**Kick-off: mobile transparent OLED display robot**

Hotels, museums and bank lobbies want a host that greets visitors and leads them to a counter. We will build a self-driving base that carries a 55 inch see-through OLED touch screen upright. We plan 200 a year. Aim for a unit cost of 9,000 euros, screen included, and no more than 15,000 euros of tooling in total. We are a small sheet-metal firm with no press tools, and two people assemble each robot.

**The screen.** The panel is fixed: 1221.5 x 699.4 mm, with driver boards along one long edge. It must be seen from both sides. The picture starts no higher than 650 mm, for seated visitors.

**Getting about.** Indoors, on hard floors and short carpet.
- It passes doors 700 mm wide in the clear and 2 m high, with 50 mm free on each side.
- It turns on the spot within 1.1 m and weighs at most 145 kg.
- It drives at 1 m/s, and takes 5 degree ramps and 10 mm sills.
- It senses obstacles over at least 230 degrees, ahead and to the sides.

**Safety.**
- People can stop it from either side and from behind, and one electrical fault must not defeat the stop.
- It stops from 1 m/s within 0.5 m on the level and 1 m down the ramp, and stands there without power.
- Staff can push a dead robot with 50 N.
- It stays upright on a 10 degree tilt, under a visitor's push of 50 N near the screen's free edge, and under a lean of 150 N on its middle, both 1480 mm up.

**Power.** 38.4 V supply, six hours on a charge at a typical 190 W. Our dock has two contacts, 112 and 136 mm above the floor, and gives 43.2 V at 5 A. A hand-plugged charger must work too, and neither inlet may be live while the other charges.

**Service.** Battery and power electronics come out without lifting the screen.

---

**What a tall pane does to a narrow base**

The pieces add up to about 129 kg: screen 26, post and its foot 19, frame 33, shell and deck 23, battery 11, electronics 7, wheels and castors 10. The specification carries 115 kg. Until one is weighed I use the worse figure each time: 129 for driving, 115 for tipping.

- Ramp: 1265 N x sin 5° = 110 N, plus about 25 N of rolling drag.
- Lean: 150 N x 1.185 m = 178 N m at the foot of whatever holds the screen.

**Decisions**

1. **The screen travels edge first.** Set across, the 724 mm glass alone exceeds the 600 mm that the doors leave. Lengthwise, the shell is 804 x 572.

2. **One post, at the rear edge.** A full frame would put a second dark bar in the view. The driver boards need a cover along one edge anyway, so the post hides them. It is a 68 x 68 extrusion in 6063-T6. Its closed cell alone has about 80,000 mm⁴ and sees 178,000 x 15.2 / 80,000 = 34 MPa under the whole lean.

3. **Clear glass runs down to the deck.** The two 4 mm cover glasses continue below the panel, which starts at 541. They stand on rubber between two steel angles. Four M6 bolts pass through the glass in sleeves and rubber bushes, well below the panel. A 10 mm steel foot passes the lean to the frame: 150 x 1195 / 256 = 700 N on four M5 screws a side.

4. **Drive wheels in the middle, castors at the corners.** Drive wheels at the rear castors' place would swing the front through a circle of about 1.4 m. In the middle it is 0.92 m. The castors stand 206 out. Their wheels sweep a radius of 68, and the rail inside the skirt is 73 away, so they can hardly go further.

5. **Each drive wheel is sprung by itself.** At the foot of a ramp the wheels must drop 235 x 320 / 555 x tan 5° = 12 mm, so each has 13 mm both ways. Rigid wheels would hang free there. A bar between the wheels would steady a lean, but a step under one tyre would then unload the other. Two 4 N/mm springs, pressed from 97 to 60, and the weight of motor and carrier put about 345 N on each tyre. The carrier runs on a front post in two ball bushes. The rear post only stops it turning, so the spacing of the posts is not critical. The bushes are 63 apart and 63 inboard of the tyre, so each takes the tyre's load: 449 N at full bump. The motor's peak thrust adds 186 x 151.5 / 63 = 447 N crosswise on the lower one, which with the rear post's reaction makes about 650 N, against its 774 N.

6. **Hub motors with spring-applied brakes.** A geared motor would have to share the 109 mm between beam and tyre with the suspension. Two motors rated 5 N m give 2 x 5 / 0.07 = 143 N, against 135 N on the ramp. Peak is 371 N. Two 6 N m brakes hold 171 N without current. A lever under the tail opens them through cables, and its switch keeps the drives off meanwhile.

7. **Two folded beams with drawers between them.** The webs stand 196 apart on a 5 mm floor plate. The 180 mm wide battery slides in low between them on plastic skids. The electronics tray slides in above it. Both leave at the rear, under the screen. Folded steel suits our shop and the mass limit, so I don't pay for aluminium.

8. **A slot round the nose for the lidar.** From its place, 316 ahead of the wheels, the V-shaped rear wall leaves 260 degrees open. Two depth cameras look up and down above it.

9. **Two stop channels.** Each runs through all three stop buttons and the release lever's switch, and holds its own relay. Either relay alone cuts drive power and closes the brakes. Each button stands 5 mm proud of its recess, more than its 4 mm stroke, so a flat palm latches it.

10. **Skirt and deck carry no screen load.** Only the shell's top plate lies in its path, clamped between foot and beams. Round it come a white skirt, a light band with acrylic corners, and a black deck in two halves that slide in round the glass. The antennas sit behind plastic trims.

**How each family is made**

At 200 a year, press and injection tools would overrun the tooling limit.

- Frame, shell, deck, brackets: laser-cut sheet, bent or rolled, welded or screwed. The guide-post holes in the floor plate are reamed after welding.
- Post and cover: extruded, because 295 m of post a year repays a die that gives screw ports and a rib free. The post's foot is milled square.
- Scoop under the lidar: vacuum-formed ABS. Its double curve would need a press tool in steel.
- Button cups: spun steel.
- Light band: routed acrylic and ABS.
- Wheel carriers: milled 6061. Guide posts: turned from hardened shaft. Wheel springs: coiled.
- Clamp bar and packers: sawn aluminium. Charging strips: laser-cut brass, nickel plated.
- Sliders, skids and contact block: acetal.
- Cushions, pads and stops: cut rubber and foam.
- Power board: etched and assembled.

**Bought:** bonded screen, hub motors with brakes, driver, castors, ball bushes, battery, converters, computers, lidar, cameras, sensors, switches, release lever.

**Wires that must move or come apart**

- Each 8 mm motor lead hangs in a free bow for the spring travel, then snaps into a clip.
- Everything from the tray leaves rearward, so the tray can be drawn out.
- Screen cables leave under the post cover's end, inside the deck.
- Dock strips and charging socket each have their own diode.

**Order of assembly**

1. Weld, ream and coat the frame; fit castors.
2. Fit guide posts, wheel carriers, springs and bridges.
3. Fit fans, speakers, battery, release lever, tray, boards and lidar; drive the bare chassis with temporary switches and stops plugged in.
4. Weld and paint the shell, fit lights, cameras and side stops, lower it on; slide the scoop in from the front.
5. Build the screen on its foot, hoist it on (26 + 19 = 45 kg, for two people), bolt it through to the beams.
6. Slide in the deck halves; fit the rear plate.

Scoop and lidar come out at the front. The shell comes off only after the screen.

**Check against the brief**

- Door: met; 582 wide over the stop buttons, 59 free each side; 1775 high. The thickest skirt edge allowed below makes it 600 wide, with just 50 free.
- Turning circle: met, 0.92 m of 1.1.
- Mass: met at either figure, against 145 kg; to be weighed, with feet, skirt edge and larger battery. Above 129 x 143 / 135 = 136 kg the ramp would take more than the motors' rated thrust, and each kilogram lengthens the stop down it.
- Picture: met; the panel starts at 541, below 650, and is seen from both sides.
- 1 m/s: met, at 136 rpm; the motors' 150 W at 5 N m is 286 rpm.
- Ramp: met on a hard surface, 143 N rated against 135, of which 25 is estimated drag, and 371 N at peak in reserve; a carpeted ramp is to be tested.
- 10 mm sill: to be tested. A drive wheel needs 345 N x 0.036 m = 12.4 N m of its 13, and a grip of about 0.6. The 0.6 N m left must also cover the drag, so a run-up or more peak torque has to be worked out.
- Stopping: calculated 0.33 m level and 0.75 m down the ramp, without the brakes' closing time; to be tested. Both count on the estimated drag: without it the ramp takes 64.5 / (171 - 110) = 1.06 m, a miss, so brakes stronger than 6 N m must be fitted.
- Standing without power: met, 171 N against 110.
- Pushing it dead: estimated 25 N; to be tested. Short carpet adds drag, so pushing and driving on it are to be tested too.
- 10 degree tilt: met. The weight, about 400 high, shifts about 84 mm with the springs' lean; the castors stand at least 176 out.
- 50 N push: met; it goes over only at the 138 N below, though the castors on the visitor's side lift at (1128 - 690) x 176 / 1480 = 52 N.
- 150 N lean: **missed at 115 kg.** With the castors trailing inward it goes over at (1128 x 163 + 360 x 59) / 1486 = 138 N. At 129 kg it is 153 N. The door width blocks a wider stance. It would also fail a test push of 20 % of its weight. So feet must swing out beyond 0.2 x 1480 = 296 mm a side whenever it stands, even without current, and fold by hand so that a dead robot can be pushed; how far has to be worked out with the springs, and they may trip people. On the move, low ballast must bring it up to 129 kg; the 153 N are only 2 % over, so a lean test has to confirm them.
- Six hours: **missed at 190 W**; the 38.4 V, 25 Ah battery lasts 960 Wh / 190 W = 5.05 h. Six hours need 160 W, or 190 x 6 / 38.4 = 30 Ah. A battery of 33 Ah, with a tenth in hand for ageing, must replace it, about 3 kg heavier and in need of more room.
- Sensing: met in the lidar's plane, 260 degrees against 230. Above and below it only the cameras see, over 79 degrees ahead. A table edge at the side could meet the screen as it turns, so side cameras have to be worked out. The rear 100 have only two ultrasonic sensors, and there is no bumper switch. A touch-sensitive edge round the skirt, at most (700 - 100 - 572) / 2 = 14 mm thick, must open both stop channels; it ends at the rear plate, where it would bar the battery's way and meet the dock. The speed at which a touch is harmless has to be tested, for the bare rear plate too.
- Stops: **missed in height.** They are on both sides and behind, but sit low, at 198 to 243; fault test to come. They must move up to the post, 0.6 to 1.7 m above the floor as in ISO 13850, in boxes on its faces: they are 28 deep, and the post has at most 22 to spare. How the boxes are fixed, and how both channels' wires pass the driver boards on their way down, has to be worked out.
- Dock heights and separate inlets: met; the strips lie at 112 and 136, and each inlet's diode blocks current from the other.
- Service: met; battery and tray leave at the rear.
- Cost: not costed, neither the 9,000 euros a robot nor the 15,000 of tooling; quotes for the screen, dies and moulds must come first. Laser-cut sheet, bought castors and few tools serve it.

One more weak spot: the shell's nose overhangs the beams by 250. I estimate that it sinks 3.8 mm under a seated adult, and the lidar has 4. That is too close for an estimate: a brace from the beams, behind the slot's wall, must stiffen it.

**Open points, not yet in the model that follows**

- Release waits for: feet and ballast, larger battery, skirt edge, higher stops, stronger brakes, side cameras, nose brace.

design.py (build123d, millimetres) builds the pieces and their assembly, and ends with product, the parts list, where each made piece names the folder of its shop programs. Its other words: bodies: what moves as one, the first standing still; joins: how the copies of a body hold; joints: a tree, each at 0 in the pose drawn; holds_by: the pair that keeps a setting, or hand, or load; stops: copies that meet at the end of a range; couples: gears, screws, belts and cables; rolls: how it runs on the floor; springs: their two ends; cables: drawn only; order: each copy with the way it comes from, and how far; show: about six seconds of the product at work; along: threaded on before the wire is fixed; yearly: how many are made in a year; spec: the ratings, loads, sizes and flows of such a product; drives: what moves each axis; tolerances: datums, sizes and fits that matter, by piece. Part 1 of 4:

FILE: design.py
"""Mobile transparent OLED display robot: a 55 inch see-through screen on a self-driving base.

X forward, Y left, Z up; the origin is on the floor, midway between the drive wheels."""

import math
from functools import cache

from build123d import *


# Plan of the base
HALF_L, HALF_W, CORNER_R = 402, 286, 85
NOSE_FLAT, BOW_R, BOW = 60, 600, 6  # the front is flat in the middle and falls back by BOW degrees

# Shell
SKIN = 1.5
SKIRT_Z, SHELL_TOP = 53, 285
TOP_T = 3
HAND_HOLES, HAND_HOLE_R = [(-300, -50, 155, 250), (245, 325, 55, 175)], 25  # the top plate stays whole round the webs' front ends, where it carries the shell's nose
SEAM = 0.2
LIP_Z, SLOT_FLOOR, SLOT_ROOF = 88, 150, 204
SLOT_X, SLOT_ANGLE, SLOT_BLEND, SLOT_LEAD = 75, 52, 25, 16  # the slot's wall leaves the side at SLOT_X, which leaves the lidar 260 degrees
NICHE_X, WALL_STEP_Y = 274, 200
SCOOP_T, SCOOP_DEEP, SCOOP_CROWN, SCOOP_HOLE, SCOOP_TIP = 3, 80, 10, 5, SLOT_X + 8
SCOOP_GAP, SCOOP_NOSE_R, SCOOP_LIFT, DRIVER_HOLE = 3.5, 6.5, 6, 9  # a sponge seal fills the gap, and takes up the welded shell's tolerance
CUP_D, CUP_FLOOR_D, CUP_FLANGE_D, CUP_DEEP, CUP_R = 60, 54, 72, 22, 3  # a stop button stands out by more than its stroke, so a flat palm latches it
SIDE_STOPS = [(-211, -1, 198), (200, 1, 243)]  # x, side, z
CAMERA_WINDOW, CAMERA_Z, CAMERA_WINDOW_PITCH = (64, 24), 243, 33

# Light band
BAND_H, BAND_W, BAND_LEAN, BAND_ANGLE = 20, 18, 6, 30
LIGHT_REACH, BAND_GAP, BAND_SCREW_IN, BAND_SCREW_END = 145, 0.5, 12, 14
LIGHT_X, LIGHT_Y = HALF_L - LIGHT_REACH, HALF_W - LIGHT_REACH
LED_W, LED_T, GROOVE_W, GROOVE_DEEP, GROOVE_END = 10, 2, 6, 15, 23

# Deck
DECK_Z, DECK_FLAT, DECK_SLOPE, DECK_BEND_R = 365, 200, 28, 3
RIM_Z = SHELL_TOP + BAND_H
DECK_GAP, DECK_PLAY, GLASS_PLAY = 0.25, 1, 3
STAY_Y, STAY_Z, STAY_REACH, STAY_W, STAY_FOOT, STAY_T = 172, 335, 15, 32, 36, 4
STAY_HOLES = [(-25, -8), (-25, 8)]
SIGN_X, SIGN_Y, SIGN_W, SIGN_H, SIGN_LEAN, SIGN_FOOT = 297, -61, 190, 116, 25, 40

# Post and screen
HEIGHT, POST, POST_X, CAP_T = 1775, 68, -348, 3
FOOT_T = 10
POST_Z = SHELL_TOP + FOOT_T
POST_L = HEIGHT - CAP_T - POST_Z
POST_WALL, CLAMP_WALL, SPINE, RIB_H, RIB_W = 3.5, 6, 17, 3, 5
COVER_T, COVER_LEG, COVER_PLAY, COVER_START = 2, 24, 0.2, 35  # the post's cables leave under the cover's end
PORTS, PORT_BOSS, PORT_DEPTH = [(-24, -24), (-26, 26), (26, 26)], 14, 26
CAP_SCREWS, CAP_TAP_DEPTH = [(-12, 10), (26, 10)], 10
GLASS_T, PANEL_T, GLASS_SLOT = 4, 2.5, 14
PANEL_W, PANEL_H, PANEL_Z, PANEL_FRONT = 699.4, 1221.5, 541, 382
GLASS_REAR, GLASS_FRONT, GLASS_TOP = -340, 384, 1768
SETTING_T, SETTING_W, CUSHION_T, CUSHION_W = 12, 10, 2.5, 22  # the slot squeezes each cushion by 30 %
GLASS_Z = POST_Z + SETTING_T
STACK = 2 * GLASS_T + PANEL_T
TAPE_W, TAPE_H = 28, 45
BAR_W, BAR_T, BAR_REAR, BAR_SCREW_X, BAR_START, BAR_END, BAR_HOLE = 45, 5, -14, -3, 240, POST_L - 10, 5
PACKER_W, PACKER_L, EDGE_PAD_W, EDGE_PAD_T = 16, 24, 12, 3
PACKER_X = SPINE - POST / 2 + RIB_H + PACKER_W / 2 - BAR_SCREW_X
TAIL_PITCH, TAIL_W, TAIL_LAP, TAIL_BOW, SOURCE_L, SOURCE_W = 150, 60, 3, 4.5, 590, 28
PANEL_MID = PANEL_Z + PANEL_H / 2
BAR_SCREWS = [PANEL_MID + k * TAIL_PITCH - POST_Z for k in range(-4, 5)]  # between the panel's tails
COVER_SCREWS, COVER_SCREW_Y = [120 + k * 265 for k in range(6)], -16  # on the rear face
TCON_Z, TCON_L, TCON_W, TCON_Y, TCON_PITCH = 440, 170, 30, -14, 156
EYE_X, EYE_Z, EYE_D, MIC_Z, MIC_PITCH, MIC_D, MICS = 16, 1690, 7, 1480, 35, 3, 8
ANGLE_T, ANGLE_H, ANGLE_W, ANGLE_L, ANGLE_X, ANGLE_PITCH, ANGLE_HOLE_Y = 3, 66, 46, 634, 7, 100, 33
ANGLE_HOLES, GLASS_BOLTS, GLASS_BOLT_Z = [k * ANGLE_PITCH for k in range(-3, 4)], [-270, -90, 90, 270], GLASS_Z + 30  # from the angle's middle
GLASS_HOLE, GLASS_BUSH_D, GLASS_BUSH_L, GLASS_SLEEVE_D = 18, 17, 10, 10
ANGLE_SCREWS = [ANGLE_X + x for x in ANGLE_HOLES]
GLASS_HOLES = [(ANGLE_X + x, GLASS_BOLT_Z) for x in GLASS_BOLTS]

# Frame
FLOOR_Z, FLOOR_T, FLOOR_IN = 50, 5, 4
FLOOR_TOP = FLOOR_Z + FLOOR_T
WEB_Y, WEB_T, WEB_FLANGE_Y, WEB_TOP = 98, 5, 143, SHELL_TOP - TOP_T
WEB_OUT = WEB_Y + WEB_T
WEB_REAR, WEB_WAIST, WEB_NOSE, WEB_FRONT, WEB_TOE, WEB_LOW = -335, -300, -370, 150, 308, 141
WEB_TABS, TAB_L, TAB_PLAY = [-190, -60, 60], 40, 0.4
WEB_WINDOWS = [(-235, -90, 80, 135), (-65, 65, 80, 155)]
WALL_X = 143
FOOT_BOLT_Y, FOOT_BOLTS, SHELL_BOLTS = 128, [-355, -305, 100, 135], [-230, 0]
TRAY_Z, TRAY_T, TRAY_REAR, TRAY_PLAY, TONGUE_Y, TONGUE_W, TONGUE_L, TONGUE_LEAD = 225, 4, -290, 1, 30, 30, 10, 4
LEDGE_W, TRAY_SCREW_X, TIE_Y, TIES = 14, -275, 77, [-250, -145, 0, 80]
RAIL_T, RAIL_H, RAIL_START = 3, 27, 120
SHELF_Z, SHELF_T, SHELF_REAR, SHELF_FRONT = 107, 5, 180, 338
CASTOR_Y, CASTORS_X, CASTOR_WELL, CASTOR_HOLE = 206, [-290, 265], 140, 12.5  # as far out as the castors can swing inside the skirt
BRACKET_T, BRACKET_R, BRACKET_W, BRACKET_TIP = 8, 10, 76, 228

# Drive wheels and suspension
TYRE_D, TYRE_W, TRACK = 140, 45, 470
BRAKE_D, BRAKE_L, BRAKE_DISC_D, BRAKE_DISC_L = 84, 15, 76, 4
AXLE_Z, AXLE_D, AXLE_FLATS, AXLE_BORE = TYRE_D / 2, 17, 14, 9
CARRIER_Y, CARRIER_L, CARRIER_W, CARRIER_H, CARRIER_Z, CARRIER_STEP = 172, 132, 40, 98, 64, 6
GUIDE_X, GUIDE_D, GUIDE_CHAMFER, GUIDE_THREAD, STUDS_L = 47, 16, 0.6, 8, (15, 40)  # the upper stud takes its nut before the spring is loaded
PILOT_HOLE, PILOT_PLAY, PILOT_L = 10, 0.15, 2.5
FLATS, FLATS_L, FLATS_R, FLATS_DOWN = 13, 8, 5, 12  # for a 13 mm spanner, under each post's upper shoulder
BUSH_D, BUSH_L, BUSH_GAP, BUSH_LEAD = 28, 37, 0.03, 0.5  # linear ball bush LM16UU, set in retaining compound
SLIDER_T, SLIDER_PLAY, SLIDER_FLOAT, SLIDER_SCREW_X, SLIDER_TAP, FREE_BORE = 8, 0.1, 1, 20, 11, 20  # the rear post may stand 1 nearer or further
DROOP, BUMP, RING_D, RING_T, RING_GRIP = 13, 13, 32, 2, 0.5  # the foot and the crest of a 5 degree ramp ask for 12 each way
CAP_L, AXLE_CAP_T, CAP_SCREW_X, CAP_TAP = 52, 10, 16, 16
BRIDGE_Z, BRIDGE_T, BRIDGE_TIP, BRIDGE_FOOT, BRIDGE_BOLTS, BRIDGE_BOLT_Z = 230, 5, 192, 194, [-16, 0, 16], 206
SPRING_OD, SPRING_WIRE, SPRING_COILS, SPRING_FREE = 36, 3.2, 7.5, 97  # 4 N/mm; each tyre carries 345 N, and the castors the other 45 % of the weight
MOTOR_LEAD_D, CLIP_X, CLIP_Y, CLIP_Z, CLIP_SCREW = 8, -170, 122, 146, -12
MOTOR_TURN_Y = 93  # each lead turns forward to the driver inboard of its web, clear of the cut edge
AXLE_END = CARRIER_Y - CARRIER_W / 2
CARRIER_TOP = CARRIER_Z + CARRIER_H
AXLE_CAP_Z = AXLE_Z - AXLE_FLATS / 2 - AXLE_CAP_T
SPRING_Z = CARRIER_TOP + SLIDER_T
SPRING_FITTED = BRIDGE_Z - SPRING_Z
BUMP_SLEEVE_L = SPRING_FITTED - BUMP

# Brake release: a lever under the tail opens both brakes through two Bowden cables, with no current
RELEASE, RELEASE_L, RELEASE_DRUM_R, RELEASE_SWING = (-362, -120), 100, 15, 60
RELEASE_HOLES, RELEASE_SWITCH, RELEASE_SWITCH_SIZE, RELEASE_TABS, RELEASE_TAB_L = [(-20, 0), (42, -6)], (24, -2), (18, 18, 20), (9, 10), 6
RELEASE_MOUTH, RELEASE_WIRES_Z = 50, (-14.5, -8.5)  # where the left and the right cable leave
BRAKE_ARM_R, BRAKE_ARM_W, BRAKE_ARM_T, BRAKE_ARM_Y, BRAKE_YOKE = 75, 12, 4, 202, 40
BOWDEN_D, BOWDEN_WIRE, BOWDEN_R, BOWDEN_CROSS_X, BOWDEN_CLIP_Y, BOWDEN_SLOT, BOWDEN_SLOT_SIZE = 5, 1.5, 35, -274, 45, (-214, 119), (30, 12)
RELEASE_RATIO = RELEASE_DRUM_R / BRAKE_ARM_R

# Battery, boards and sensors
BATTERY, BATTERY_X, HANDLE = (300, 180, 140), -55, (35, 10, 100)
SKID_W, SKID_H, SKID_Y, SKID_REAR, SKID_LEAD, SKID_SCREWS = 20, 12, 70, -395, 45, [-365, -145, 75]  # the skids lie 1 above the door's sill
PAD, PAD_Y, PAD_T, PAD_SQUEEZE = (40, 20), 22, 5, 1.5
BUFFER_L, BUFFER_H, BUFFER_Z, BUFFER_LEAD, BUFFER_SQUEEZE = 120, 20, 178, 60, 1  # the sponge takes up the pack's tolerance; about 100 N on its handle draw it out
BUFFER_T = WEB_Y - BATTERY[1] / 2 + BUFFER_SQUEEZE
HOLD_W, HOLD_FOOT, HOLD_LIP, HOLD_HOLES = 70, 32, 28, [(22, -20), (22, 20)]
BATTERY_Z = FLOOR_TOP + SKID_H
BATTERY_MID = BATTERY_Z + BATTERY[2] / 2
BATTERY_TOP = BATTERY_Z + BATTERY[2]
HOLD_H = BATTERY_TOP + PAD_T - PAD_SQUEEZE - FLOOR_TOP
BATTERY_SOCKET = (BATTERY_X - BATTERY[0] / 2 - 9, 60, BATTERY_TOP - 30)
STANDOFF = 8
SBC, SBC_PITCH, SBC_X, SBC_Z, PCB_T = (146, 102), (138, 94), -210, 206, 1.6
MONITOR, MONITOR_PITCH, MONITOR_Z = (104, 100), (96, 92), 212
DRIVER, DRIVER_PITCH, DRIVER_X = (97, 150, 31), (70, 140), -68
CONVERTER, CONVERTER_PITCH, CONVERTERS_X = (74, 140, 32), (50, 130), [103, 23]
CASE_IN, SOCKET_Z, SOCKET_H, SOCKET_OUT = 7, 15, 9.6, 3
DRIVER_SOCKETS = {"CAN": (50, 10), "drive": (24, 18), "brakes": (2, 14), "driver stop": (-16, 8)}  # y and width, on the rear face
DRIVER_MOTOR_X, DRIVER_MOTOR_Z, MOTOR_SOCKET_W = 12, 19, 28
MOTOR_PLUG, MOTOR_BOOT_D, MOTOR_BOOT_L, MOTOR_BOOT_OUT = (36, 14, 22), 11, 10, 15  # right-angle plugs: they pass the webs by 10, and their leads leave rearward
INLET_X, INLET_Z, OUTLET_X, OUTLET_Z = -16, 24, 10, 9
CONVERTER_SIDE, DRIVER_SIDE = CONVERTER_PITCH[1] / 2 - CASE_IN, DRIVER_PITCH[1] / 2 - CASE_IN
POWER, POWER_PITCH, POWER_X, BOARD_CORNER, BOARD_HOLE = (116, 140), (106, 130), -230, 3, 3.2
POWER_PLUGS = {"battery": (-42, 50), "left lights": (-49, 34), "left fan": (-49, 22), "link": (-52, 11), "stop loop": (-49, -14), "power button": (-52, -29.5), "right fan": (-49, -41), "right lights": (-49, -53),
               "drive": (49, 48), "brakes": (45, 29), "driver stop": (49, 14), "logic": (49, -20), "panel": (45, -42)}  # the first eight face the door
PEG_D, PEG_OUT, PEG_PITCH = 3, 4.32, 4.7  # of the Micro-Fit 3.0 sockets
DIODE, DIODE_PITCH = (-365, 125), 30  # SOT-227 case
ANTENNA, ANTENNA_X, ANTENNA_Y = (50, 14, 12), -120, 259
LIDAR_X, LIDAR_D, LIDAR_H, LIDAR_PITCH, LIDAR_HOLE = 316, 50, 93, (30, 72), 54
GYRO_X, GYRO_PITCH = 205, 44
SCOOP_POSTS = [(x, y) for x in (260, 310) for y in (-84, 84)]
FAN_X, FAN_Y, FAN, FAN_T, FAN_PITCH, FILTER_T = -150, 185, 80, 25, 71.5, 2
SPEAKER_X, SPEAKER_Y, SPEAKER, SPEAKER_PITCH = 120, 183, 78, 63
DEPTH_X, DEPTH_TILT, DEPTH_SEAT, DEPTH_TOE, DEPTH_PITCH, DEPTH_W, DEPTH_BODY = 388, 20, 11.5, 22, 45, 66, (60, 17, 13)
DEPTH_REAR, DEPTH_WAY = 330, 348
DEPTH_HOLES = [(DEPTH_REAR + 8, y) for y in (-22, 22)]

# Rear plate: y and z of its fittings
DOOR_W, DOOR_Z0, DOOR_Z1, DOOR_GAP = 384, 64, 268, 0.5
SILL_L, SILL_W, SILL_T, SILL_EAR, SILL_OPEN, SILL_SCREW_Y, SILLS_Z = 396, 10, 4, 12, 320, 175, [66, 266]
DOOR_SCREWS_Z = [SILLS_Z[0] + SILL_EAR / 2, SILLS_Z[1] - SILL_EAR / 2]
MAIN_SWITCH, MAIN_SWITCH_D, SOCKET, SOCKET_D = (142, 203), 40, (118, 143), 12
MAIN_SWITCH_KEYWAY, MAIN_SWITCH_NUT_H, PANEL_NUT_H = (4.3, 22.3), 6, 3  # the keyway's width, and its reach from the axis
VOICE, VOICE_PITCH = (74, 200), (62, 30)
DOCK_EYE, DOCK_LINK = (202, 60, 40), (166, 28, 12)  # z, width, height
STRIPS_Z, STRIP_L, STRIP_W, STRIP_T, STRIP_AIR, STRIP_PITCH = [112, 136], 80, 10, 5, 2, 50
SLEEVE_D, SLEEVE_L, SLEEVE_HOLE, SLEEVE_PROUD = 5, 8, 4.9, 0.3
BLOCK, BLOCK_PITCH, LUG_T, LUG_L = (124, 46, SLEEVE_L - SLEEVE_PROUD), 106, 0.8, 14
SONARS_Y, SONAR_Z, SONAR_D = [-16, 16], 89, 12
BOX_Y, BOX_Z, BOX_W, BOX_H, BOX_DEEP = -122, 216, 120, 68, CUP_DEEP
POWER_BUTTON_Y, REAR_STOP_Y = -90, -148

CLEAR = {3: 3.4, 4: 4.5, 5: 5.5, 6: 6.6, 8: 9}  # ISO 273 clearance holes
LOOSE = {3: 4, 4: 5.5, 5: 6.5}  # between bent or welded pieces, and in plastics that grow with heat
SINK_D = 6.8  # countersink for ISO 10642 M3
STOP_HOLE, BUTTON_HOLE = 16.2, 19.2  # for 16 and 19 mm panel switches
STOP_KEYWAY, KEY_PLAY = (1.7, 17.9 - STOP_HOLE / 2), 0.3  # IEC 60947-5-1 key recess for size D16: width, and reach from the axis
CORE = {3: 2.5, 4: 3.3, 5: 4.2, 6: 5, 8: 6.8}  # tap drills
PITCH = {3: 0.5, 4: 0.7, 5: 0.8, 6: 1, 8: 1.25, 12: 1.75}
SIDES = (1, -1)  # left, right
UP, DOWN = (Align.CENTER, Align.CENTER, Align.MIN), (Align.CENTER, Align.CENTER, Align.MAX)


def sin(a):
    return math.sin(math.radians(a))


def cos(a):
    return math.cos(math.radians(a))


def tan(a):
    return math.tan(math.radians(a))


def grid(pitch, x=0, y=0):
    """The four corners of a hole pattern."""
    return [(x + i * pitch[0] / 2, y + j * pitch[1] / 2) for i in (-1, 1) for j in (-1, 1)]


def at(point, up=(0, 0, 1), x=None):
    """A place whose z axis points along up."""
    return Plane(point, x_dir=x, z_dir=up).location


def span(x0, x1, y0, y1, r=0):
    """A rectangle by its edges."""
    with BuildSketch(mode=Mode.PRIVATE) as s:
        with Locations(((x0 + x1) / 2, (y0 + y1) / 2)):
            RectangleRounded(abs(x1 - x0), abs(y1 - y0), r) if r else Rectangle(abs(x1 - x0), abs(y1 - y0))
    return s.sketch


def keyway(size, play=0):
    """A panel hole's key recess, along +x; less its play, the key that lies in it."""
    width, reach = size
    return span(0, reach - play, (play - width) / 2, (width - play) / 2)


def bent(points, t, r):
    """Section of a strip of sheet: points are the corners of one face, the metal lies to their left, r is the inside radius of each bend."""
    corners = [Vector(p) for p in points]
    ways = [(b - a).normalized() for a, b in zip(corners, corners[1:])]
    lefts = [Vector(-w.Y, w.X) for w in ways]
    other = [p + (a + b) * (t / (1 + a.dot(b))) for p, a, b in zip(corners, lefts[:1] + lefts, lefts + lefts[-1:])]
    radii = r if isinstance(r, list) else [r] * (len(points) - 2)
    to_left = [a.cross(b).Z > 0 for a, b in zip(ways, ways[1:])]
    with BuildSketch(mode=Mode.PRIVATE) as s:
        with BuildLine():
            FilletPolyline(*corners, radius=[q + t * left for q, left in zip(radii, to_left)])
            FilletPolyline(*other, radius=[q + t * (not left) for q, left in zip(radii, to_left)])
            Line(corners[0], other[0])
            Line(corners[-1], other[-1])
        make_face()
    return s.sketch


def facet_x(y, inset=0):
    """x of the front's slanted facet at y."""
    return HALF_L - inset / cos(BOW) - (abs(y) - NOSE_FLAT - BOW_R * tan(BOW / 2)) * tan(BOW)


def plan_corners(inset):
    """Corners and radii of the left half of the plan, from the front back."""
    return ([(HALF_L - inset, NOSE_FLAT + (BOW_R - inset) * tan(BOW / 2)), (facet_x(HALF_W - inset, inset), HALF_W - inset), (inset - HALF_L, HALF_W - inset)],
            [BOW_R - inset, CORNER_R - inset, CORNER_R - inset])


@cache
def plan(inset=0):
    """The outline of the base, moved in by inset."""
    left, radii = plan_corners(inset)
    rear = (inset - HALF_L, 0)
    with BuildSketch(mode=Mode.PRIVATE) as s:
        with BuildLine():
            FilletPolyline(rear, *[(x, -y) for x, y in left[::-1]], *left, (inset - HALF_L, 1), radius=radii[::-1] + radii)
            Line((inset - HALF_L, 1), rear)
        make_face()
    return s.sketch


def ahead_of_wall(back=0):
    """The part of the plan that lies ahead of the lidar slot's wall, moved back by so much."""
    x0, niche = SLOT_X - back / sin(SLOT_ANGLE), NICHE_X - back
    y = HALF_W - (niche - x0) * tan(SLOT_ANGLE)
    with BuildSketch(mode=Mode.PRIVATE) as s:
        Polygon((x0, -HALF_W), (HALF_L, -HALF_W), (HALF_L, HALF_W), (x0, HALF_W), (niche, y), (niche, -y), align=None)
    return s.sketch


# Screws of the light band, by piece, on the left side
BAND_SIDE_Y = HALF_W - BAND_SCREW_IN
REAR_LIGHT_HOLES = [(-LIGHT_X - BAND_SCREW_END, BAND_SIDE_Y), (BAND_SCREW_IN - HALF_L, LIGHT_Y + BAND_SCREW_END)]
FRONT_LIGHT_HOLES = [(LIGHT_X + BAND_SCREW_END, BAND_SIDE_Y), (facet_x(LIGHT_Y + BAND_SCREW_END, BAND_SCREW_IN), LIGHT_Y + BAND_SCREW_END)]
SIDE_TRIM_HOLES = [(k * (LIGHT_X - BAND_SCREW_END), BAND_SIDE_Y) for k in (-1, 0, 1)]
REAR_TRIM_HOLES = [(BAND_SCREW_IN - HALF_L, LIGHT_Y - BAND_SCREW_END)]
FRONT_TRIM_HOLES = [(facet_x(LIGHT_Y - BAND_SCREW_END, BAND_SCREW_IN), LIGHT_Y - BAND_SCREW_END)]
BAND_HOLES = [(x, s * y) for x, y in REAR_LIGHT_HOLES + FRONT_LIGHT_HOLES + SIDE_TRIM_HOLES + REAR_TRIM_HOLES + FRONT_TRIM_HOLES for s in SIDES]

# Places on the top plate of the four stays that hold the deck; x points out
STAY_IN = BAND_LEAN + SKIN + STAY_REACH
STAYS = [place for s in SIDES for place in (Location((STAY_IN - HALF_L, s * STAY_Y, SHELL_TOP), (0, 0, 180)), Location((facet_x(STAY_Y, STAY_IN), s * STAY_Y, SHELL_TOP), (0, 0, s * BOW)))]
STAY_SCREWS = [(stay * Pos(x, y)).position for stay in STAYS for x, y in STAY_HOLES]
DECK_SCREWS = [stay * at((STAY_REACH + SKIN, 0, STAY_Z - SHELL_TOP), (1, 0, 0)) for stay in STAYS]


# ---------------------------------------------------------------- white shell


def make_skirt():
    """One strip, rolled to the plan and welded shut at the rear."""
    with BuildPart() as p:
        with BuildSketch(Plane.XY.offset(SKIRT_Z)):
            add(plan())
            add(plan(SKIN), mode=Mode.SUBTRACT)
            add(span(-HALF_L - 1, 0, -SEAM / 2, SEAM / 2), mode=Mode.SUBTRACT)
        extrude(amount=SHELL_TOP - SKIRT_Z)
        with BuildSketch(Plane.XZ):  # lidar slot
            add(span(SLOT_X - SLOT_LEAD, HALF_L + 1, LIP_Z, SLOT_ROOF))
        extrude(amount=HALF_W + 1, both=True, mode=Mode.SUBTRACT)
        with Locations((SLOT_X - SLOT_LEAD + SEAM / 2, HALF_W, LIP_Z)):  # the lip is rolled as a free arm, and welded here
            Box(SEAM, 4 * SKIN, LIP_Z, align=DOWN, mode=Mode.SUBTRACT)
        with BuildSketch(Plane.YZ.offset(-HALF_L)):  # opening for the rear plate
            add(span(-DOOR_W / 2 - DOOR_GAP, DOOR_W / 2 + DOOR_GAP, DOOR_Z0 - DOOR_GAP, DOOR_Z1 + DOOR_GAP, 5 + DOOR_GAP))
        extrude(amount=SKIN, mode=Mode.SUBTRACT)
        with BuildSketch(Plane.YZ.offset(HALF_L)):  # each depth camera stands right behind an opening of its own
            with Locations(*[(0, CAMERA_Z + k * CAMERA_WINDOW_PITCH / 2) for k in (-1, 1)]):
                RectangleRounded(*CAMERA_WINDOW, 6)
        extrude(amount=-SKIN, mode=Mode.SUBTRACT)
        with Locations(*[at((x, s * HALF_W, z), (0, s, 0)) for x, s, z in SIDE_STOPS]):
            Hole(CUP_D / 2, 2 * SKIN)
    return p.part


def make_slot_wall():
    """The V behind the lidar, rolled at both ends into the skirt's sides."""
    y = HALF_W - (NICHE_X - SLOT_X) * tan(SLOT_ANGLE)
    right = [(SLOT_X - SLOT_LEAD, -HALF_W), (SLOT_X, -HALF_W), (NICHE_X, -y)]
    with BuildPart() as p:
        with BuildSketch(Plane.XY.offset(LIP_Z + SEAM)):
            add(bent(right + [(a, -b) for a, b in right[::-1]], SKIN, [SLOT_BLEND, SKIN, SKIN, SLOT_BLEND]))
        extrude(amount=SLOT_ROOF - LIP_Z - SEAM)
        step_x = SLOT_X + (HALF_W - WALL_STEP_Y) / tan(SLOT_ANGLE)
        with BuildSketch(Plane.XY.offset(LIP_Z)):  # clears the frame, under the scoop's flat
            dx, dy = 10 * sin(SLOT_ANGLE), 10 * cos(SLOT_ANGLE)
            Polygon((step_x - dx, dy - WALL_STEP_Y), (step_x + dx, -dy - WALL_STEP_Y), (HALF_L, 0), (step_x + dx, dy + WALL_STEP_Y), (step_x - dx, WALL_STEP_Y - dy), align=None)
        extrude(amount=SLOT_FLOOR - SCOOP_T - 2 - LIP_Z, mode=Mode.SUBTRACT)
    return p.part


def make_slot_roof():
    with BuildPart() as p:
        with BuildSketch():
            add(plan(SKIN + SEAM))
            add(ahead_of_wall(7), mode=Mode.INTERSECT)
        extrude(amount=SKIN)
        with Locations(*SCOOP_POSTS):  # a driver reaches the scoop's screws through these
            Hole(DRIVER_HOLE / 2)
    return p.part


def make_top_plate():
    """Welded into the skirt's top; lies on the webs and carries the light band and the screen's foot. It roofs the power board."""
    with BuildPart() as p:
        with BuildSketch():
            add(plan(SKIN + SEAM))
            add([span(-140, 70, -85, 85, 15), span(POST_X - 34, POST_X + 44, -45, 45, 8), span(DEPTH_WAY, HALF_L - BAND_W - 2, -38, 38, 3)], mode=Mode.SUBTRACT)
            for s in SIDES:  # hand holes
                add([span(x0, x1, s * y0, s * y1, HAND_HOLE_R) for x0, x1, y0, y1 in HAND_HOLES], mode=Mode.SUBTRACT)
        extrude(amount=TOP_T)
        with Locations(*[(x, s * FOOT_BOLT_Y) for x in FOOT_BOLTS + SHELL_BOLTS for s in SIDES]):
            Hole(LOOSE[5] / 2)
        with Locations(*BAND_HOLES, *[(v.X, v.Y) for v in STAY_SCREWS], *DEPTH_HOLES):
            Hole(3 / 2)
    return p.part


def make_door_sill():
    """Lies behind the rear opening's edge, across the skirt's seam."""
    with BuildPart() as p:
        with BuildSketch() as strip:
            add(span(-SILL_L / 2, SILL_L / 2, -SILL_W, SILL_EAR))
            add(span(-SILL_OPEN / 2, SILL_OPEN / 2, 0, SILL_EAR), mode=Mode.SUBTRACT)  # battery and tray slide out here
            fillet(strip.vertices(), 3)
        extrude(amount=SILL_T)
        with Locations(*[(s * SILL_SCREW_Y, SILL_EAR / 2) for s in SIDES]):
            Hole(4 / 2)
    return p.part


CUP_PROFILE = [(0, 0), (CUP_FLOOR_D / 2, 0), (CUP_D / 2 - 1, CUP_DEEP - SKIN), (CUP_FLANGE_D / 2, CUP_DEEP - SKIN)]


def make_button_cup():
    """Its floor's face is z = 0; the flange lies behind the skirt."""
    with BuildPart() as p:
        with BuildSketch(Plane.XZ):
            add(bent(CUP_PROFILE[::-1], SKIN, [SKIN, CUP_R]))
        revolve(axis=Axis.Z)
        Hole(STOP_HOLE / 2)
        extrude(keyway(STOP_KEYWAY), amount=-SKIN, mode=Mode.SUBTRACT)
    return p.part


def scoop_line(sink):
    """Points (inset, z) of the scoop's cove, sink under its face: lip, mid cove, turn, mid crown, top."""
    run, rise = SCOOP_DEEP - SKIN, SLOT_FLOOR - LIP_Z
    a = 2 * math.degrees(math.atan2(rise, run))
    big = run / sin(a) - SCOOP_CROWN
    cove = [(SKIN + (big + sink) * sin(b), LIP_Z + big - (big + sink) * cos(b)) for b in (0, a / 2, a)]
    return cove + [(SCOOP_DEEP - (SCOOP_CROWN - sink) * sin(b), SLOT_FLOOR - SCOOP_CROWN + (SCOOP_CROWN - sink) * cos(b)) for b in (a / 2, 0)]


def scoop_path():
    left, radii = plan_corners(0)
    with BuildLine(mode=Mode.PRIVATE) as path:
        FilletPolyline((0, -HALF_W), *[(x, -y) for x, y in left[1::-1]], *left[:2], (0, HALF_W), radius=radii[1::-1] + radii[:2])
    return path.wire()


def scoop_outline(gap=SCOOP_GAP, inset=SKIN):
    """What lies so far inside the lip and the slot's wall."""
    with BuildSketch(mode=Mode.PRIVATE) as s:
        add(plan(inset + gap))
        add(ahead_of_wall(-gap), mode=Mode.INTERSECT)
        add(span(SCOOP_TIP + gap, HALF_L, -HALF_W, HALF_W), mode=Mode.INTERSECT)
        fillet(s.vertices().filter_by_position(Axis.X, NICHE_X + gap - 1, NICHE_X + gap + 1), SCOOP_NOSE_R)
        with Locations((LIDAR_X - LIDAR_HOLE, 0)):  # open to the rear, so that scoop and lidar come out at the front
            SlotCenterToCenter(2 * LIDAR_HOLE, LIDAR_HOLE, mode=Mode.SUBTRACT)
    return s.sketch


@cache
def slot_floor():
    """The dish from the lip up to the flat, before it is trimmed."""
    face, back = scoop_line(0), scoop_line(SCOOP_T)
    with BuildPart(mode=Mode.PRIVATE) as p:
        with BuildSketch(Plane((0, -HALF_W, 0), (0, 1, 0), (1, 0, 0))):
            with BuildLine():
                for line in (face, back):
                    ThreePointArc(*line[:3])
                    ThreePointArc(*line[2:])
                Line(face[0], back[0])
                Line(face[-1], back[-1])
            make_face()
        sweep(path=scoop_path())
        with BuildSketch(Plane.XY.offset(SLOT_FLOOR)):
            add(plan(SCOOP_DEEP))
            add(span(0, HALF_L, -HALF_W, HALF_W), mode=Mode.INTERSECT)
        extrude(amount=-SCOOP_T)
    return p.part


def make_scoop():
    """The dished floor of the lidar slot."""
    with BuildPart() as p:
        add(slot_floor())
        extrude(scoop_outline(), amount=SLOT_ROOF, mode=Mode.INTERSECT)
        with Locations(*SCOOP_POSTS):
            Hole(SCOOP_HOLE / 2)
    return p.part


def make_scoop_seal():
    """Stuck round the scoop's edge, flush with its face; drawn squeezed."""
    with BuildPart() as p:
        add(slot_floor())
        extrude(scoop_outline(0, 0), amount=SLOT_ROOF, mode=Mode.INTERSECT)
        extrude(scoop_outline(), amount=SLOT_ROOF, mode=Mode.SUBTRACT)
    return p.part


# ---------------------------------------------------------------- light band


def band_outline(window):
    with BuildSketch(mode=Mode.PRIVATE) as s:
        add(plan())
        add(plan(BAND_W), mode=Mode.SUBTRACT)
        add(span(*window), mode=Mode.INTERSECT)
    return s.sketch


def groove_line(front):
    """The middle line of the groove in a left light, between its two screws."""
    (_, corner, rear), radii = plan_corners(BAND_SCREW_IN)
    x, y = LIGHT_X + GROOVE_END, LIGHT_Y + GROOVE_END
    points = [(x, BAND_SIDE_Y), corner, (facet_x(y, BAND_SCREW_IN), y)] if front else [(-x, BAND_SIDE_Y), rear, (rear[0], y)]
    with BuildLine(mode=Mode.PRIVATE) as line:
        FilletPolyline(*points, radius=radii[-1])
    return line.wire()


def band(window, holes, groove=None):
    """A length of the leaning band that runs round the shell's top."""
    lean_h = BAND_LEAN / tan(BAND_ANGLE)
    with BuildPart() as p:
        extrude(plan(), amount=BAND_H)
        chamfer(p.edges().group_by(Axis.Z)[-1], BAND_LEAN, lean_h, reference=p.faces().sort_by(Axis.Z)[-1])
        extrude(band_outline(window), amount=BAND_H, mode=Mode.INTERSECT)
        with Locations(*holes):
            Hole(LOOSE[3] / 2)
        if groove:  # for the LED strip
            with BuildSketch(Plane.XY.offset(BAND_H)):
                make_face(groove.offset_2d(GROOVE_W / 2).edges())
            extrude(amount=-GROOVE_DEEP, mode=Mode.SUBTRACT)
    return p.part


REAR_LIGHT = (-HALF_L, -LIGHT_X - BAND_GAP, LIGHT_Y + BAND_GAP, HALF_W)
FRONT_LIGHT = {s: (LIGHT_X + BAND_GAP, HALF_L, s * (LIGHT_Y + BAND_GAP), s * HALF_W) for s in SIDES}
SIDE_TRIM = (BAND_GAP - LIGHT_X, LIGHT_X - BAND_GAP, 0, HALF_W)
REAR_TRIM = (-HALF_L, 0, BAND_GAP - LIGHT_Y, LIGHT_Y - BAND_GAP)
FRONT_TRIM = (0, HALF_L, BAND_GAP - LIGHT_Y, LIGHT_Y - BAND_GAP)


def make_rear_diffuser():
    return band(REAR_LIGHT, REAR_LIGHT_HOLES, groove_line(front=False))


def make_left_front_diffuser():
    return band(FRONT_LIGHT[1], FRONT_LIGHT_HOLES, groove_line(front=True))


def make_right_front_diffuser():
    return mirrored(make_left_front_diffuser())


def make_side_trim():
    return band(SIDE_TRIM, SIDE_TRIM_HOLES)


def make_rear_trim():
    return band(REAR_TRIM, [(x, s * y) for x, y in REAR_TRIM_HOLES for s in SIDES])


def make_front_trim():
    return band(FRONT_TRIM, [(x, s * y) for x, y in FRONT_TRIM_HOLES for s in SIDES])


def mirrored(left):
    with BuildPart() as p:
        add(left)
        mirror(about=Plane.XZ, mode=Mode.REPLACE)
    return p.part


def led_strip(end):
    """Flexible strip, stuck on the groove's inner wall, so that it shines outward; end is 1 at the front and -1 at the rear."""
    wall = BAND_SCREW_IN + GROOVE_W / 2
    with BuildPart() as p:
        with BuildSketch(Plane.XY.offset(BAND_H - GROOVE_DEEP)):
            add(plan(wall - LED_T))
            add(plan(wall), mode=Mode.SUBTRACT)
            add(span(end * (LIGHT_X + GROOVE_END), end * HALF_L, LIGHT_Y + GROOVE_END + 1, HALF_W), mode=Mode.INTERSECT)
        extrude(amount=LED_W)
    return p.part


def make_rear_led_strip():
    return led_strip(-1)


def make_front_led_strip():
    return led_strip(1)


# ---------------------------------------------------------------- black deck


def deck_section(sink):
    """All that lies under the left half of the deck's face, lowered by sink."""
    crease, z = DECK_FLAT - sink * tan(DECK_SLOPE / 2), DECK_Z - sink
    with BuildSketch(mode=Mode.PRIVATE) as s:
        Polygon((DECK_GAP, RIM_Z), (HALF_W + 4, RIM_Z), (HALF_W + 4, z - (HALF_W + 4 - crease) * tan(DECK_SLOPE)), (crease, z), (DECK_GAP, z), align=None)
        fillet(s.vertices().group_by(Axis.Y)[-1].sort_by(Axis.X)[-1], DECK_BEND_R + SKIN - sink)
    return Plane.YZ * s.sketch


def deck_block(sink):
    with BuildPart(mode=Mode.PRIVATE) as block:
        extrude(plan(BAND_LEAN), amount=DECK_Z + 1)
        extrude(deck_section(sink), amount=HALF_L, both=True, mode=Mode.INTERSECT)
    return block.part


def make_left_deck_top():
    with BuildPart() as p:
        add(Solid.thicken(Shell([f for f in deck_block(0).faces() if f.normal_at().Z > 0.5]), -SKIN))
        with BuildSketch(Plane.XY.offset(DECK_Z)):  # round the post, and along the glass, where it squeezes the sill cushion
            add(span(POST_X - POST / 2 - DECK_PLAY, POST_X + POST / 2 + DECK_PLAY, -5, POST / 2 + DECK_PLAY, 1))
            add(span(POST_X, GLASS_FRONT + GLASS_PLAY, -5, GLASS_SLOT / 2, 1))
        extrude(amount=-SKIN, mode=Mode.SUBTRACT)
    return p.part


def make_right_deck_top():
    return mirrored(make_left_deck_top())


def make_left_deck_rim():
    with BuildPart() as p:
        add(Solid.thicken(Shell([f for f in deck_block(SKIN).faces() if abs(f.normal_at().Z) < 0.01 and f.normal_at().Y > -0.5]), -SKIN))
        with Locations(*DECK_SCREWS[:2]):
            Hole(LOOSE[4] / 2, 2 * SKIN)
    return p.part


def make_right_deck_rim():
    return mirrored(make_left_deck_rim())


def make_deck_stay():
    with BuildPart() as p:
        with BuildSketch(Plane.XZ):
            add(bent([(-STAY_FOOT, 0), (0, 0), (0, STAY_Z - SHELL_TOP + 10)], STAY_T, STAY_T))
        extrude(amount=STAY_W / 2, both=True)
        with Locations(*STAY_HOLES):
            Hole(LOOSE[3] / 2, STAY_T + 1)
        with Locations(at((0, 0, STAY_Z - SHELL_TOP), (1, 0, 0))):
            Hole(4 / 2, STAY_T + 1)
    return p.part


def make_sign_plate():
    """The leaning black plate at the front of the deck; its foot points to the glass."""
    with BuildPart() as p:
        with BuildSketch(Plane.YZ):
            add(bent([(SIGN_H * sin(SIGN_LEAN), SIGN_H * cos(SIGN_LEAN)), (0, 0), (SIGN_FOOT, 0)], SKIN, SKIN))
        extrude(amount=SIGN_W / 2, both=True)
        fillet(p.edges().filter_by(GeomType.LINE).filter_by(lambda e: abs(e.length - SKIN) < 0.01 and e.center().Y > SIGN_FOOT - 1), 3)
    return p.part


# ---------------------------------------------------------------- post


def post_section():
    """A closed cell behind the glass and a spine at the rear, with three screw ports and a rib that squares the packers."""
    h, w, face = POST / 2, POST_WALL, GLASS_SLOT / 2
    rebate_x, rebate_y, low = -h + COVER_T + 1, -h + COVER_LEG + COVER_PLAY, -h + COVER_T + COVER_PLAY
    with BuildSketch(mode=Mode.PRIVATE) as s:
        Polygon((h, face), (h, h), (-h, h), (-h, rebate_y), (rebate_x, rebate_y), (rebate_x, low), (SPINE - h, low),
                (SPINE - h, face - RIB_W), (SPINE - h + RIB_H, face - RIB_W), (SPINE - h + RIB_H, face), align=None)
        fillet(s.vertices().group_by(Axis.Y)[-1], 1.5)
        with BuildSketch(mode=Mode.PRIVATE) as cells:
            add([span(w - h, h - w, face + CLAMP_WALL, h - w), span(w - h, SPINE - h - w, rebate_y + w, face)])
            with Locations(*PORTS[1:]):
                Rectangle(PORT_BOSS, PORT_BOSS, mode=Mode.SUBTRACT)
            fillet(cells.vertices(), 1.5)
        add(cells.sketch, mode=Mode.SUBTRACT)
        with Locations(*PORTS):
            Circle(CORE[8] / 2, mode=Mode.SUBTRACT)
    return s.sketch


COVER_TAPS = [at((-POST / 2, COVER_SCREW_Y, z), (-1, 0, 0)) for z in COVER_SCREWS]
TCON_TAPS = [at((SPINE - POST / 2, TCON_Y + 10, TCON_Z - POST_Z + k * TCON_PITCH / 2), (1, 0, 0)) for k in (-1, 1)]
SOURCE_TAPS = [at((SPINE - POST / 2, PORTS[0][1], PANEL_MID - POST_Z + k * TAIL_PITCH), (1, 0, 0)) for k in (-3, -1, 1, 3)]


def make_post():
    with BuildPart() as p:
        extrude(post_section(), amount=POST_L)
        with Locations(*PORTS):
            Hole(8 / 2, PORT_DEPTH)
        with Locations(*[(x, y, POST_L) for x, y in CAP_SCREWS]):
            Hole(3 / 2, CAP_TAP_DEPTH)
            Hole(CORE[3] / 2, CAP_TAP_DEPTH + 3)
        with Locations(*[at((BAR_SCREW_X, GLASS_SLOT / 2, z), (0, -1, 0)) for z in BAR_SCREWS]):
            Hole(4 / 2, CLAMP_WALL + 1)
        with Locations(*COVER_TAPS):
            Hole(3 / 2, SPINE + 1)
        with Locations(*TCON_TAPS, *SOURCE_TAPS):
            Hole(3 / 2, POST_WALL + 1)
    return p.part


def cover_section():
    h, t = POST / 2, COVER_T
    with BuildSketch(mode=Mode.PRIVATE) as s:
        Polygon((-h, COVER_LEG - h), (-h, -h), (h, -h), (h, -GLASS_SLOT / 2 - 0.5), (h - t, -GLASS_SLOT / 2 - 0.5), (h - t, t - h), (t + 1 - h, t - h), (t + 1 - h, COVER_LEG - h), align=None)
        fillet(s.vertices().group_by(Axis.Y)[0], 1.5)
    return s.sketch


MIC_HOLES = [MIC_Z - POST_Z + (k - (MICS - 1) / 2) * MIC_PITCH for k in range(MICS)]


def make_post_cover():
    with BuildPart() as p:
        with BuildSketch(Plane.XY.offset(COVER_START)):
            add(cover_section())
        extrude(amount=POST_L - COVER_START)
        with Locations(*COVER_TAPS):
            CounterSinkHole(CLEAR[3] / 2, SINK_D / 2, COVER_T + 2, 90)
        with Locations(at((EYE_X, -POST / 2, EYE_Z - POST_Z), (0, -1, 0))):  # camera
            Hole(EYE_D / 2, COVER_T + 1)
        with Locations(*[at((EYE_X, -POST / 2, z), (0, -1, 0)) for z in MIC_HOLES]):  # microphones
            Hole(MIC_D / 2, COVER_T + 1)
    return p.part


def make_post_cap():
    with BuildPart() as p:
        with BuildSketch():
            RectangleRounded(POST, POST, 1.5)
        extrude(amount=CAP_T)
        with Locations(*[(x, y, CAP_T) for x, y in CAP_SCREWS]):
            CounterSinkHole(CLEAR[3] / 2, SINK_D / 2, counter_sink_angle=90)
    return p.part


def make_clamp_bar():
    """Presses the glass against the post's cell; x and z as in the post."""
    with BuildPart() as p:
        with BuildSketch(Plane.XY.offset(BAR_START)):
            add(span(BAR_REAR, BAR_REAR + BAR_W, -BAR_T, 0))
        extrude(amount=BAR_END - BAR_START)
        with Locations(*[at((BAR_SCREW_X, 0, z), (0, -1, 0)) for z in BAR_SCREWS]):
            Hole(BAR_HOLE / 2)
    return p.part


def make_clamp_packer():
    """Sets the width of the glass slot; its heel lies against the post's rib, and keeps the bar from tipping."""
    with BuildPart() as p:
        with Locations((PACKER_X, 0)):
            Box(PACKER_W, PACKER_L, GLASS_SLOT, align=UP)
        Hole(CLEAR[4] / 2)
    return p.part


FOOT_FRONT = ANGLE_X + ANGLE_L / 2 + 2


def make_screen_foot():
    with BuildPart() as p:
        with BuildSketch() as s:
            add([span(POST_X - POST / 2, FOOT_BOLTS[1] + 20, -WEB_FLANGE_Y, WEB_FLANGE_Y), span(POST_X, FOOT_FRONT, -ANGLE_W - 2, ANGLE_W + 2), span(FOOT_BOLTS[2] - 15, FOOT_BOLTS[3] + 15, -WEB_FLANGE_Y, WEB_FLANGE_Y)])
            fillet(s.vertices(), 10)
        extrude(amount=FOOT_T)
        with Locations(*[(x, s * FOOT_BOLT_Y) for x in FOOT_BOLTS for s in SIDES]):
            Hole(LOOSE[5] / 2)
        with Locations(*[(POST_X + x, y) for x, y in PORTS]):
            Hole(CLEAR[8] / 2)
        with Locations(*[(x, s * ANGLE_HOLE_Y) for x in ANGLE_SCREWS for s in SIDES]):
            Hole(5 / 2)
    return p.part

def make_glass_angle():
    """One of the pair that grips the glass's lower edge; it serves either side."""
    with BuildPart() as p:
        with BuildSketch(Plane.YZ):
            add(bent([(GLASS_SLOT / 2, ANGLE_H), (GLASS_SLOT / 2, 0), (ANGLE_W, 0)], ANGLE_T, ANGLE_T))
        extrude(amount=ANGLE_L / 2, both=True)
        with Locations(*[(x, ANGLE_HOLE_Y) for x in ANGLE_HOLES]):
            Hole(LOOSE[5] / 2, ANGLE_T + 1)
        with Locations(*[at((x, GLASS_SLOT / 2, GLASS_BOLT_Z - POST_Z), (0, 1, 0)) for x in GLASS_BOLTS]):
            Hole(CLEAR[6] / 2, ANGLE_T + 1)
    return p.part


def pad(length, width, t):
    with BuildPart() as p:
        with BuildSketch():
            RectangleRounded(length, width, 1)
        extrude(amount=t)
    return p.part


def make_post_cushion():
    return pad(BAR_END - BAR_START, CUSHION_W, CUSHION_T)


def make_edge_pad():
    """On a packer's front, between it and the glass's edge."""
    return pad(PACKER_L, EDGE_PAD_W, EDGE_PAD_T)


def make_sill_cushion():
    """Lies between the glass and an angle, and runs on up into the deck's slot, which it seals."""
    with BuildPart() as p:
        with BuildSketch(Plane.XZ):
            add(span(POST_X + POST / 2 + DECK_PLAY, GLASS_FRONT, GLASS_Z + 4, DECK_Z, 1))
            with Locations(*GLASS_HOLES):
                Circle(GLASS_SLEEVE_D / 2 + 1, mode=Mode.SUBTRACT)
        extrude(amount=CUSHION_T / 2, both=True)
    return p.part


def make_glass_sleeve():
    """The bolt draws both angles onto it, which sets the width of their slot."""
    return ring(GLASS_SLEEVE_D, 6.3, GLASS_SLOT)


def make_glass_bush():
    """Keeps the sleeve off the glass."""
    return ring(GLASS_BUSH_D, GLASS_SLEEVE_D, GLASS_BUSH_L)


def make_setting_strip():
    """The glass stands on it."""
    with BuildPart() as p:
        Box(ANGLE_L, SETTING_T, SETTING_W, align=UP)
    return p.part


# ---------------------------------------------------------------- screen


def make_cover_glass():
    with BuildPart() as p:
        with BuildSketch(Plane.XZ):
            add(span(GLASS_REAR, GLASS_FRONT, GLASS_Z, GLASS_TOP, 3))
            with Locations(*GLASS_HOLES):  # drilled before it is toughened
                Circle(GLASS_HOLE / 2, mode=Mode.SUBTRACT)
        extrude(amount=GLASS_T / 2, both=True)
    return p.part


def make_oled_panel():
    """With its touch films and bonding resin."""
    with BuildPart() as p:
        with BuildSketch(Plane.XZ):
            add(span(PANEL_FRONT - PANEL_W, PANEL_FRONT, PANEL_Z, PANEL_Z + PANEL_H))
        extrude(amount=PANEL_T / 2, both=True)
        with Locations(*CORNER_TAPES):
            add(make_corner_tape(), mode=Mode.SUBTRACT)
        with Locations(*SOURCE_BOARDS):
            add(make_source_board(), mode=Mode.SUBTRACT)
    return p.part


CORNER_TAPES = [Pos(POST_X + POST / 2 + TAPE_W / 2, -PANEL_T / 2, PANEL_MID + s * (PANEL_H - TAPE_H) / 2) for s in SIDES]


@cache
def make_corner_tape():
    """The dark patches that strengthen the panel's corners at its driver edge."""
    with BuildPart(mode=Mode.PRIVATE) as p:
        Box(TAPE_W, 0.5, TAPE_H, align=(Align.CENTER, Align.MIN, Align.CENTER))
    return p.part


def make_filler_pane():
    """Clear resin between the glasses, under the panel."""
    with BuildPart() as p:
        with BuildSketch(Plane.XZ):
            add(span(GLASS_REAR + 2, PANEL_FRONT, GLASS_Z + 2, PANEL_Z))
            with Locations(*GLASS_HOLES):
                Circle(GLASS_HOLE / 2, mode=Mode.SUBTRACT)
        extrude(amount=PANEL_T / 2, both=True)
    return p.part


SOURCE_X = POST_X + SPINE - POST / 2
SOURCE_BOARDS = [Pos(0, 0, PANEL_MID + s * 2 * TAIL_PITCH) for s in SIDES]


@cache
def make_source_board():
    """Half of the panel's column drivers, with the four tails that fold round to the panel's edge; a bow in each lets the glass give."""
    fold, bow = SOURCE_X + PCB_T - 0.1, GLASS_REAR - 9
    with BuildPart(mode=Mode.PRIVATE) as p:
        with BuildSketch():
            add(span(SOURCE_X, SOURCE_X + PCB_T, -2 - SOURCE_W, -2))
        extrude(amount=SOURCE_L / 2, both=True)
        with Locations(*[at((SOURCE_X, PORTS[0][1], k * TAIL_PITCH), (1, 0, 0)) for k in (-1, 1)]):
            Hole(LOOSE[3] / 2)
        for k in range(4):
            with BuildSketch(Plane.XY.offset((k - 1.5) * TAIL_PITCH)):
                add(bent([(PANEL_FRONT - PANEL_W + TAIL_LAP, 0.15), (bow + 6, 0.15), (bow, -TAIL_BOW), (bow - 6, 0.15), (fold, 0.15), (fold, -12)], 0.3, 3))
            extrude(amount=TAIL_W / 2, both=True)
    return p.part


# ---------------------------------------------------------------- castor, as sold

STEM_CASTOR_D = 75  # wheel diameter
STEM_CASTOR_W = 25  # tread width
STEM_CASTOR_H = 100  # height from the floor to the head's top
STEM_CASTOR_OFF = 30  # axle's distance from the swivel axis
STEM_CASTOR_HEAD = 44  # swivel head diameter
STEM_CASTOR_CUP = 5  # height of the head's fixed cup
STEM_CASTOR_T = 2.5  # sheet thickness of the fork
STEM_CASTOR_KING = 12  # diameter of the king pin
STEM_CASTOR_STEM = 12  # stem diameter
STEM_CASTOR_STEML = 25  # stem length above the head
STEM_CASTOR_HUB = 29  # room between the fork's legs, the hub's length
STEM_CASTOR_AXLE = 8  # axle diameter


def make_stem_castor_head():
    with BuildPart() as head:
        Cylinder(STEM_CASTOR_HEAD / 2, STEM_CASTOR_CUP, align=DOWN)
        fillet(head.edges().sort_by(Axis.Z)[-1], STEM_CASTOR_CUP * 0.5)
        Cylinder(STEM_CASTOR_KING / 2, STEM_CASTOR_CUP + STEM_CASTOR_T + 2.4, align=DOWN)
        with Locations((0, 0, -STEM_CASTOR_CUP - STEM_CASTOR_T - 0.4)):
            Cylinder(STEM_CASTOR_KING / 2 + 2.5, 2, align=DOWN)  # the king pin's riveted end, under the fork
        Cylinder(STEM_CASTOR_STEM / 2, STEM_CASTOR_STEML, align=UP)
        chamfer(head.edges().sort_by(Axis.Z)[-1], 1)
    return head.part


def make_stem_castor_fork():
    top = -STEM_CASTOR_CUP - 0.2
    axle = STEM_CASTOR_D / 2 - STEM_CASTOR_H
    with BuildPart() as fork:
        with BuildSketch(Plane.XY.offset(top)):
            Circle(STEM_CASTOR_HEAD / 2)
            Rectangle(STEM_CASTOR_HEAD * 0.7, STEM_CASTOR_HUB + 2 * STEM_CASTOR_T)
        extrude(amount=-STEM_CASTOR_T)
        for s in (-1, 1):  # the legs trail back to the axle
            with BuildSketch(Plane.XZ.offset(s * (STEM_CASTOR_HUB + STEM_CASTOR_T) / 2)):
                with Locations((0, top - STEM_CASTOR_T / 2)):
                    Rectangle(STEM_CASTOR_HEAD * 0.7, STEM_CASTOR_T)
                with Locations((STEM_CASTOR_OFF, axle)):
                    Circle(STEM_CASTOR_AXLE * 1.3)
                make_hull()
            extrude(amount=STEM_CASTOR_T / 2, both=True)
        with Locations(Location((STEM_CASTOR_OFF, 0, axle), (90, 0, 0))):
            Cylinder(STEM_CASTOR_AXLE / 2, STEM_CASTOR_HUB + 2 * STEM_CASTOR_T)
            Cylinder(STEM_CASTOR_AXLE * 0.85, STEM_CASTOR_HUB + 2 * STEM_CASTOR_T + STEM_CASTOR_AXLE * 0.8)  # axle heads
            Cylinder(STEM_CASTOR_AXLE * 0.85, STEM_CASTOR_HUB, mode=Mode.SUBTRACT)
            Cylinder(STEM_CASTOR_AXLE / 2, STEM_CASTOR_HUB)
        Cylinder(STEM_CASTOR_KING / 2 + 0.1, 2 * (STEM_CASTOR_CUP + STEM_CASTOR_T + 0.2), mode=Mode.SUBTRACT)
    return fork.part


def make_stem_castor_wheel():
    with BuildPart() as wheel:
        with Locations(Location((STEM_CASTOR_OFF, 0, STEM_CASTOR_D / 2 - STEM_CASTOR_H), (90, 0, 0))):
            Cylinder(STEM_CASTOR_D / 2, STEM_CASTOR_W)
            fillet(wheel.edges().filter_by(GeomType.CIRCLE), STEM_CASTOR_W * 0.2)
            Cylinder(STEM_CASTOR_D * 0.37, STEM_CASTOR_W, mode=Mode.SUBTRACT)
            Cylinder(STEM_CASTOR_D * 0.37, STEM_CASTOR_W * 0.5)  # the wheel's web, set in from the tread
            Cylinder(STEM_CASTOR_AXLE * 1.15, STEM_CASTOR_HUB - 0.4)
            Cylinder(STEM_CASTOR_AXLE / 2 + 0.1, STEM_CASTOR_HUB, mode=Mode.SUBTRACT)
    return wheel.part


# ---------------------------------------------------------------- stop button, as sold

EMERGENCY_STOP_D = 16  # threaded body in the hole
EMERGENCY_STOP_COLLAR = 20  # collar diameter
EMERGENCY_STOP_COLLAR_H = 5  # collar height
EMERGENCY_STOP_LUG_H = 1.3  # the lug under the collar that keeps it from turning
EMERGENCY_STOP_HEAD = 30  # mushroom head diameter
EMERGENCY_STOP_HEAD_H = 14  # head height
EMERGENCY_STOP_RISE = 27  # head's top above the panel, without a key
EMERGENCY_STOP_TRAVEL = 4  # travel to the latch
EMERGENCY_STOP_KEY_D = 0  # lock barrel in the head, 0 for twist release
EMERGENCY_STOP_PANEL = 2  # panel thickness that it is drawn for
EMERGENCY_STOP_MAX_PANEL = 3.5  # thickest panel
EMERGENCY_STOP_NUT = 20  # fixing ring diameter
EMERGENCY_STOP_NUT_H = 4  # fixing ring height
EMERGENCY_STOP_DEEP = 28  # depth behind the panel's front, without solder tabs
EMERGENCY_STOP_BLOCK_W = 8.8  # width of one contact block
EMERGENCY_STOP_BLOCK_L = 17.8  # length of the contact blocks
EMERGENCY_STOP_BLOCKS = 2  # contact blocks side by side
EMERGENCY_STOP_SCREW = 0  # head of a terminal screw, turned from behind (0: solder tabs)
EMERGENCY_STOP_TERM_W = 2.8  # solder tab's width (0: screw terminals)
EMERGENCY_STOP_TERM_T = 0.5  # solder tab's thickness
EMERGENCY_STOP_TERM_L = 6  # solder tab's length


def make_emergency_stop_body():
    with BuildPart() as body:
        Cylinder(EMERGENCY_STOP_COLLAR / 2, EMERGENCY_STOP_COLLAR_H, align=(Align.CENTER, Align.CENTER, Align.MIN))
        fillet(body.edges().group_by(Axis.Z)[-1], 1.2)
        Cylinder(EMERGENCY_STOP_D / 2, EMERGENCY_STOP_MAX_PANEL + EMERGENCY_STOP_NUT_H + 2, rotation=(180, 0, 0), align=(Align.CENTER, Align.CENTER, Align.MIN))
        extrude(keyway(STOP_KEYWAY, KEY_PLAY), amount=-EMERGENCY_STOP_LUG_H)
        with Locations((0, 0, EMERGENCY_STOP_COLLAR_H)):
            Cylinder(0.41 * EMERGENCY_STOP_D + 0.15, 2 * EMERGENCY_STOP_TRAVEL + 2, mode=Mode.SUBTRACT)  # the head's stem slides here
    return body.part
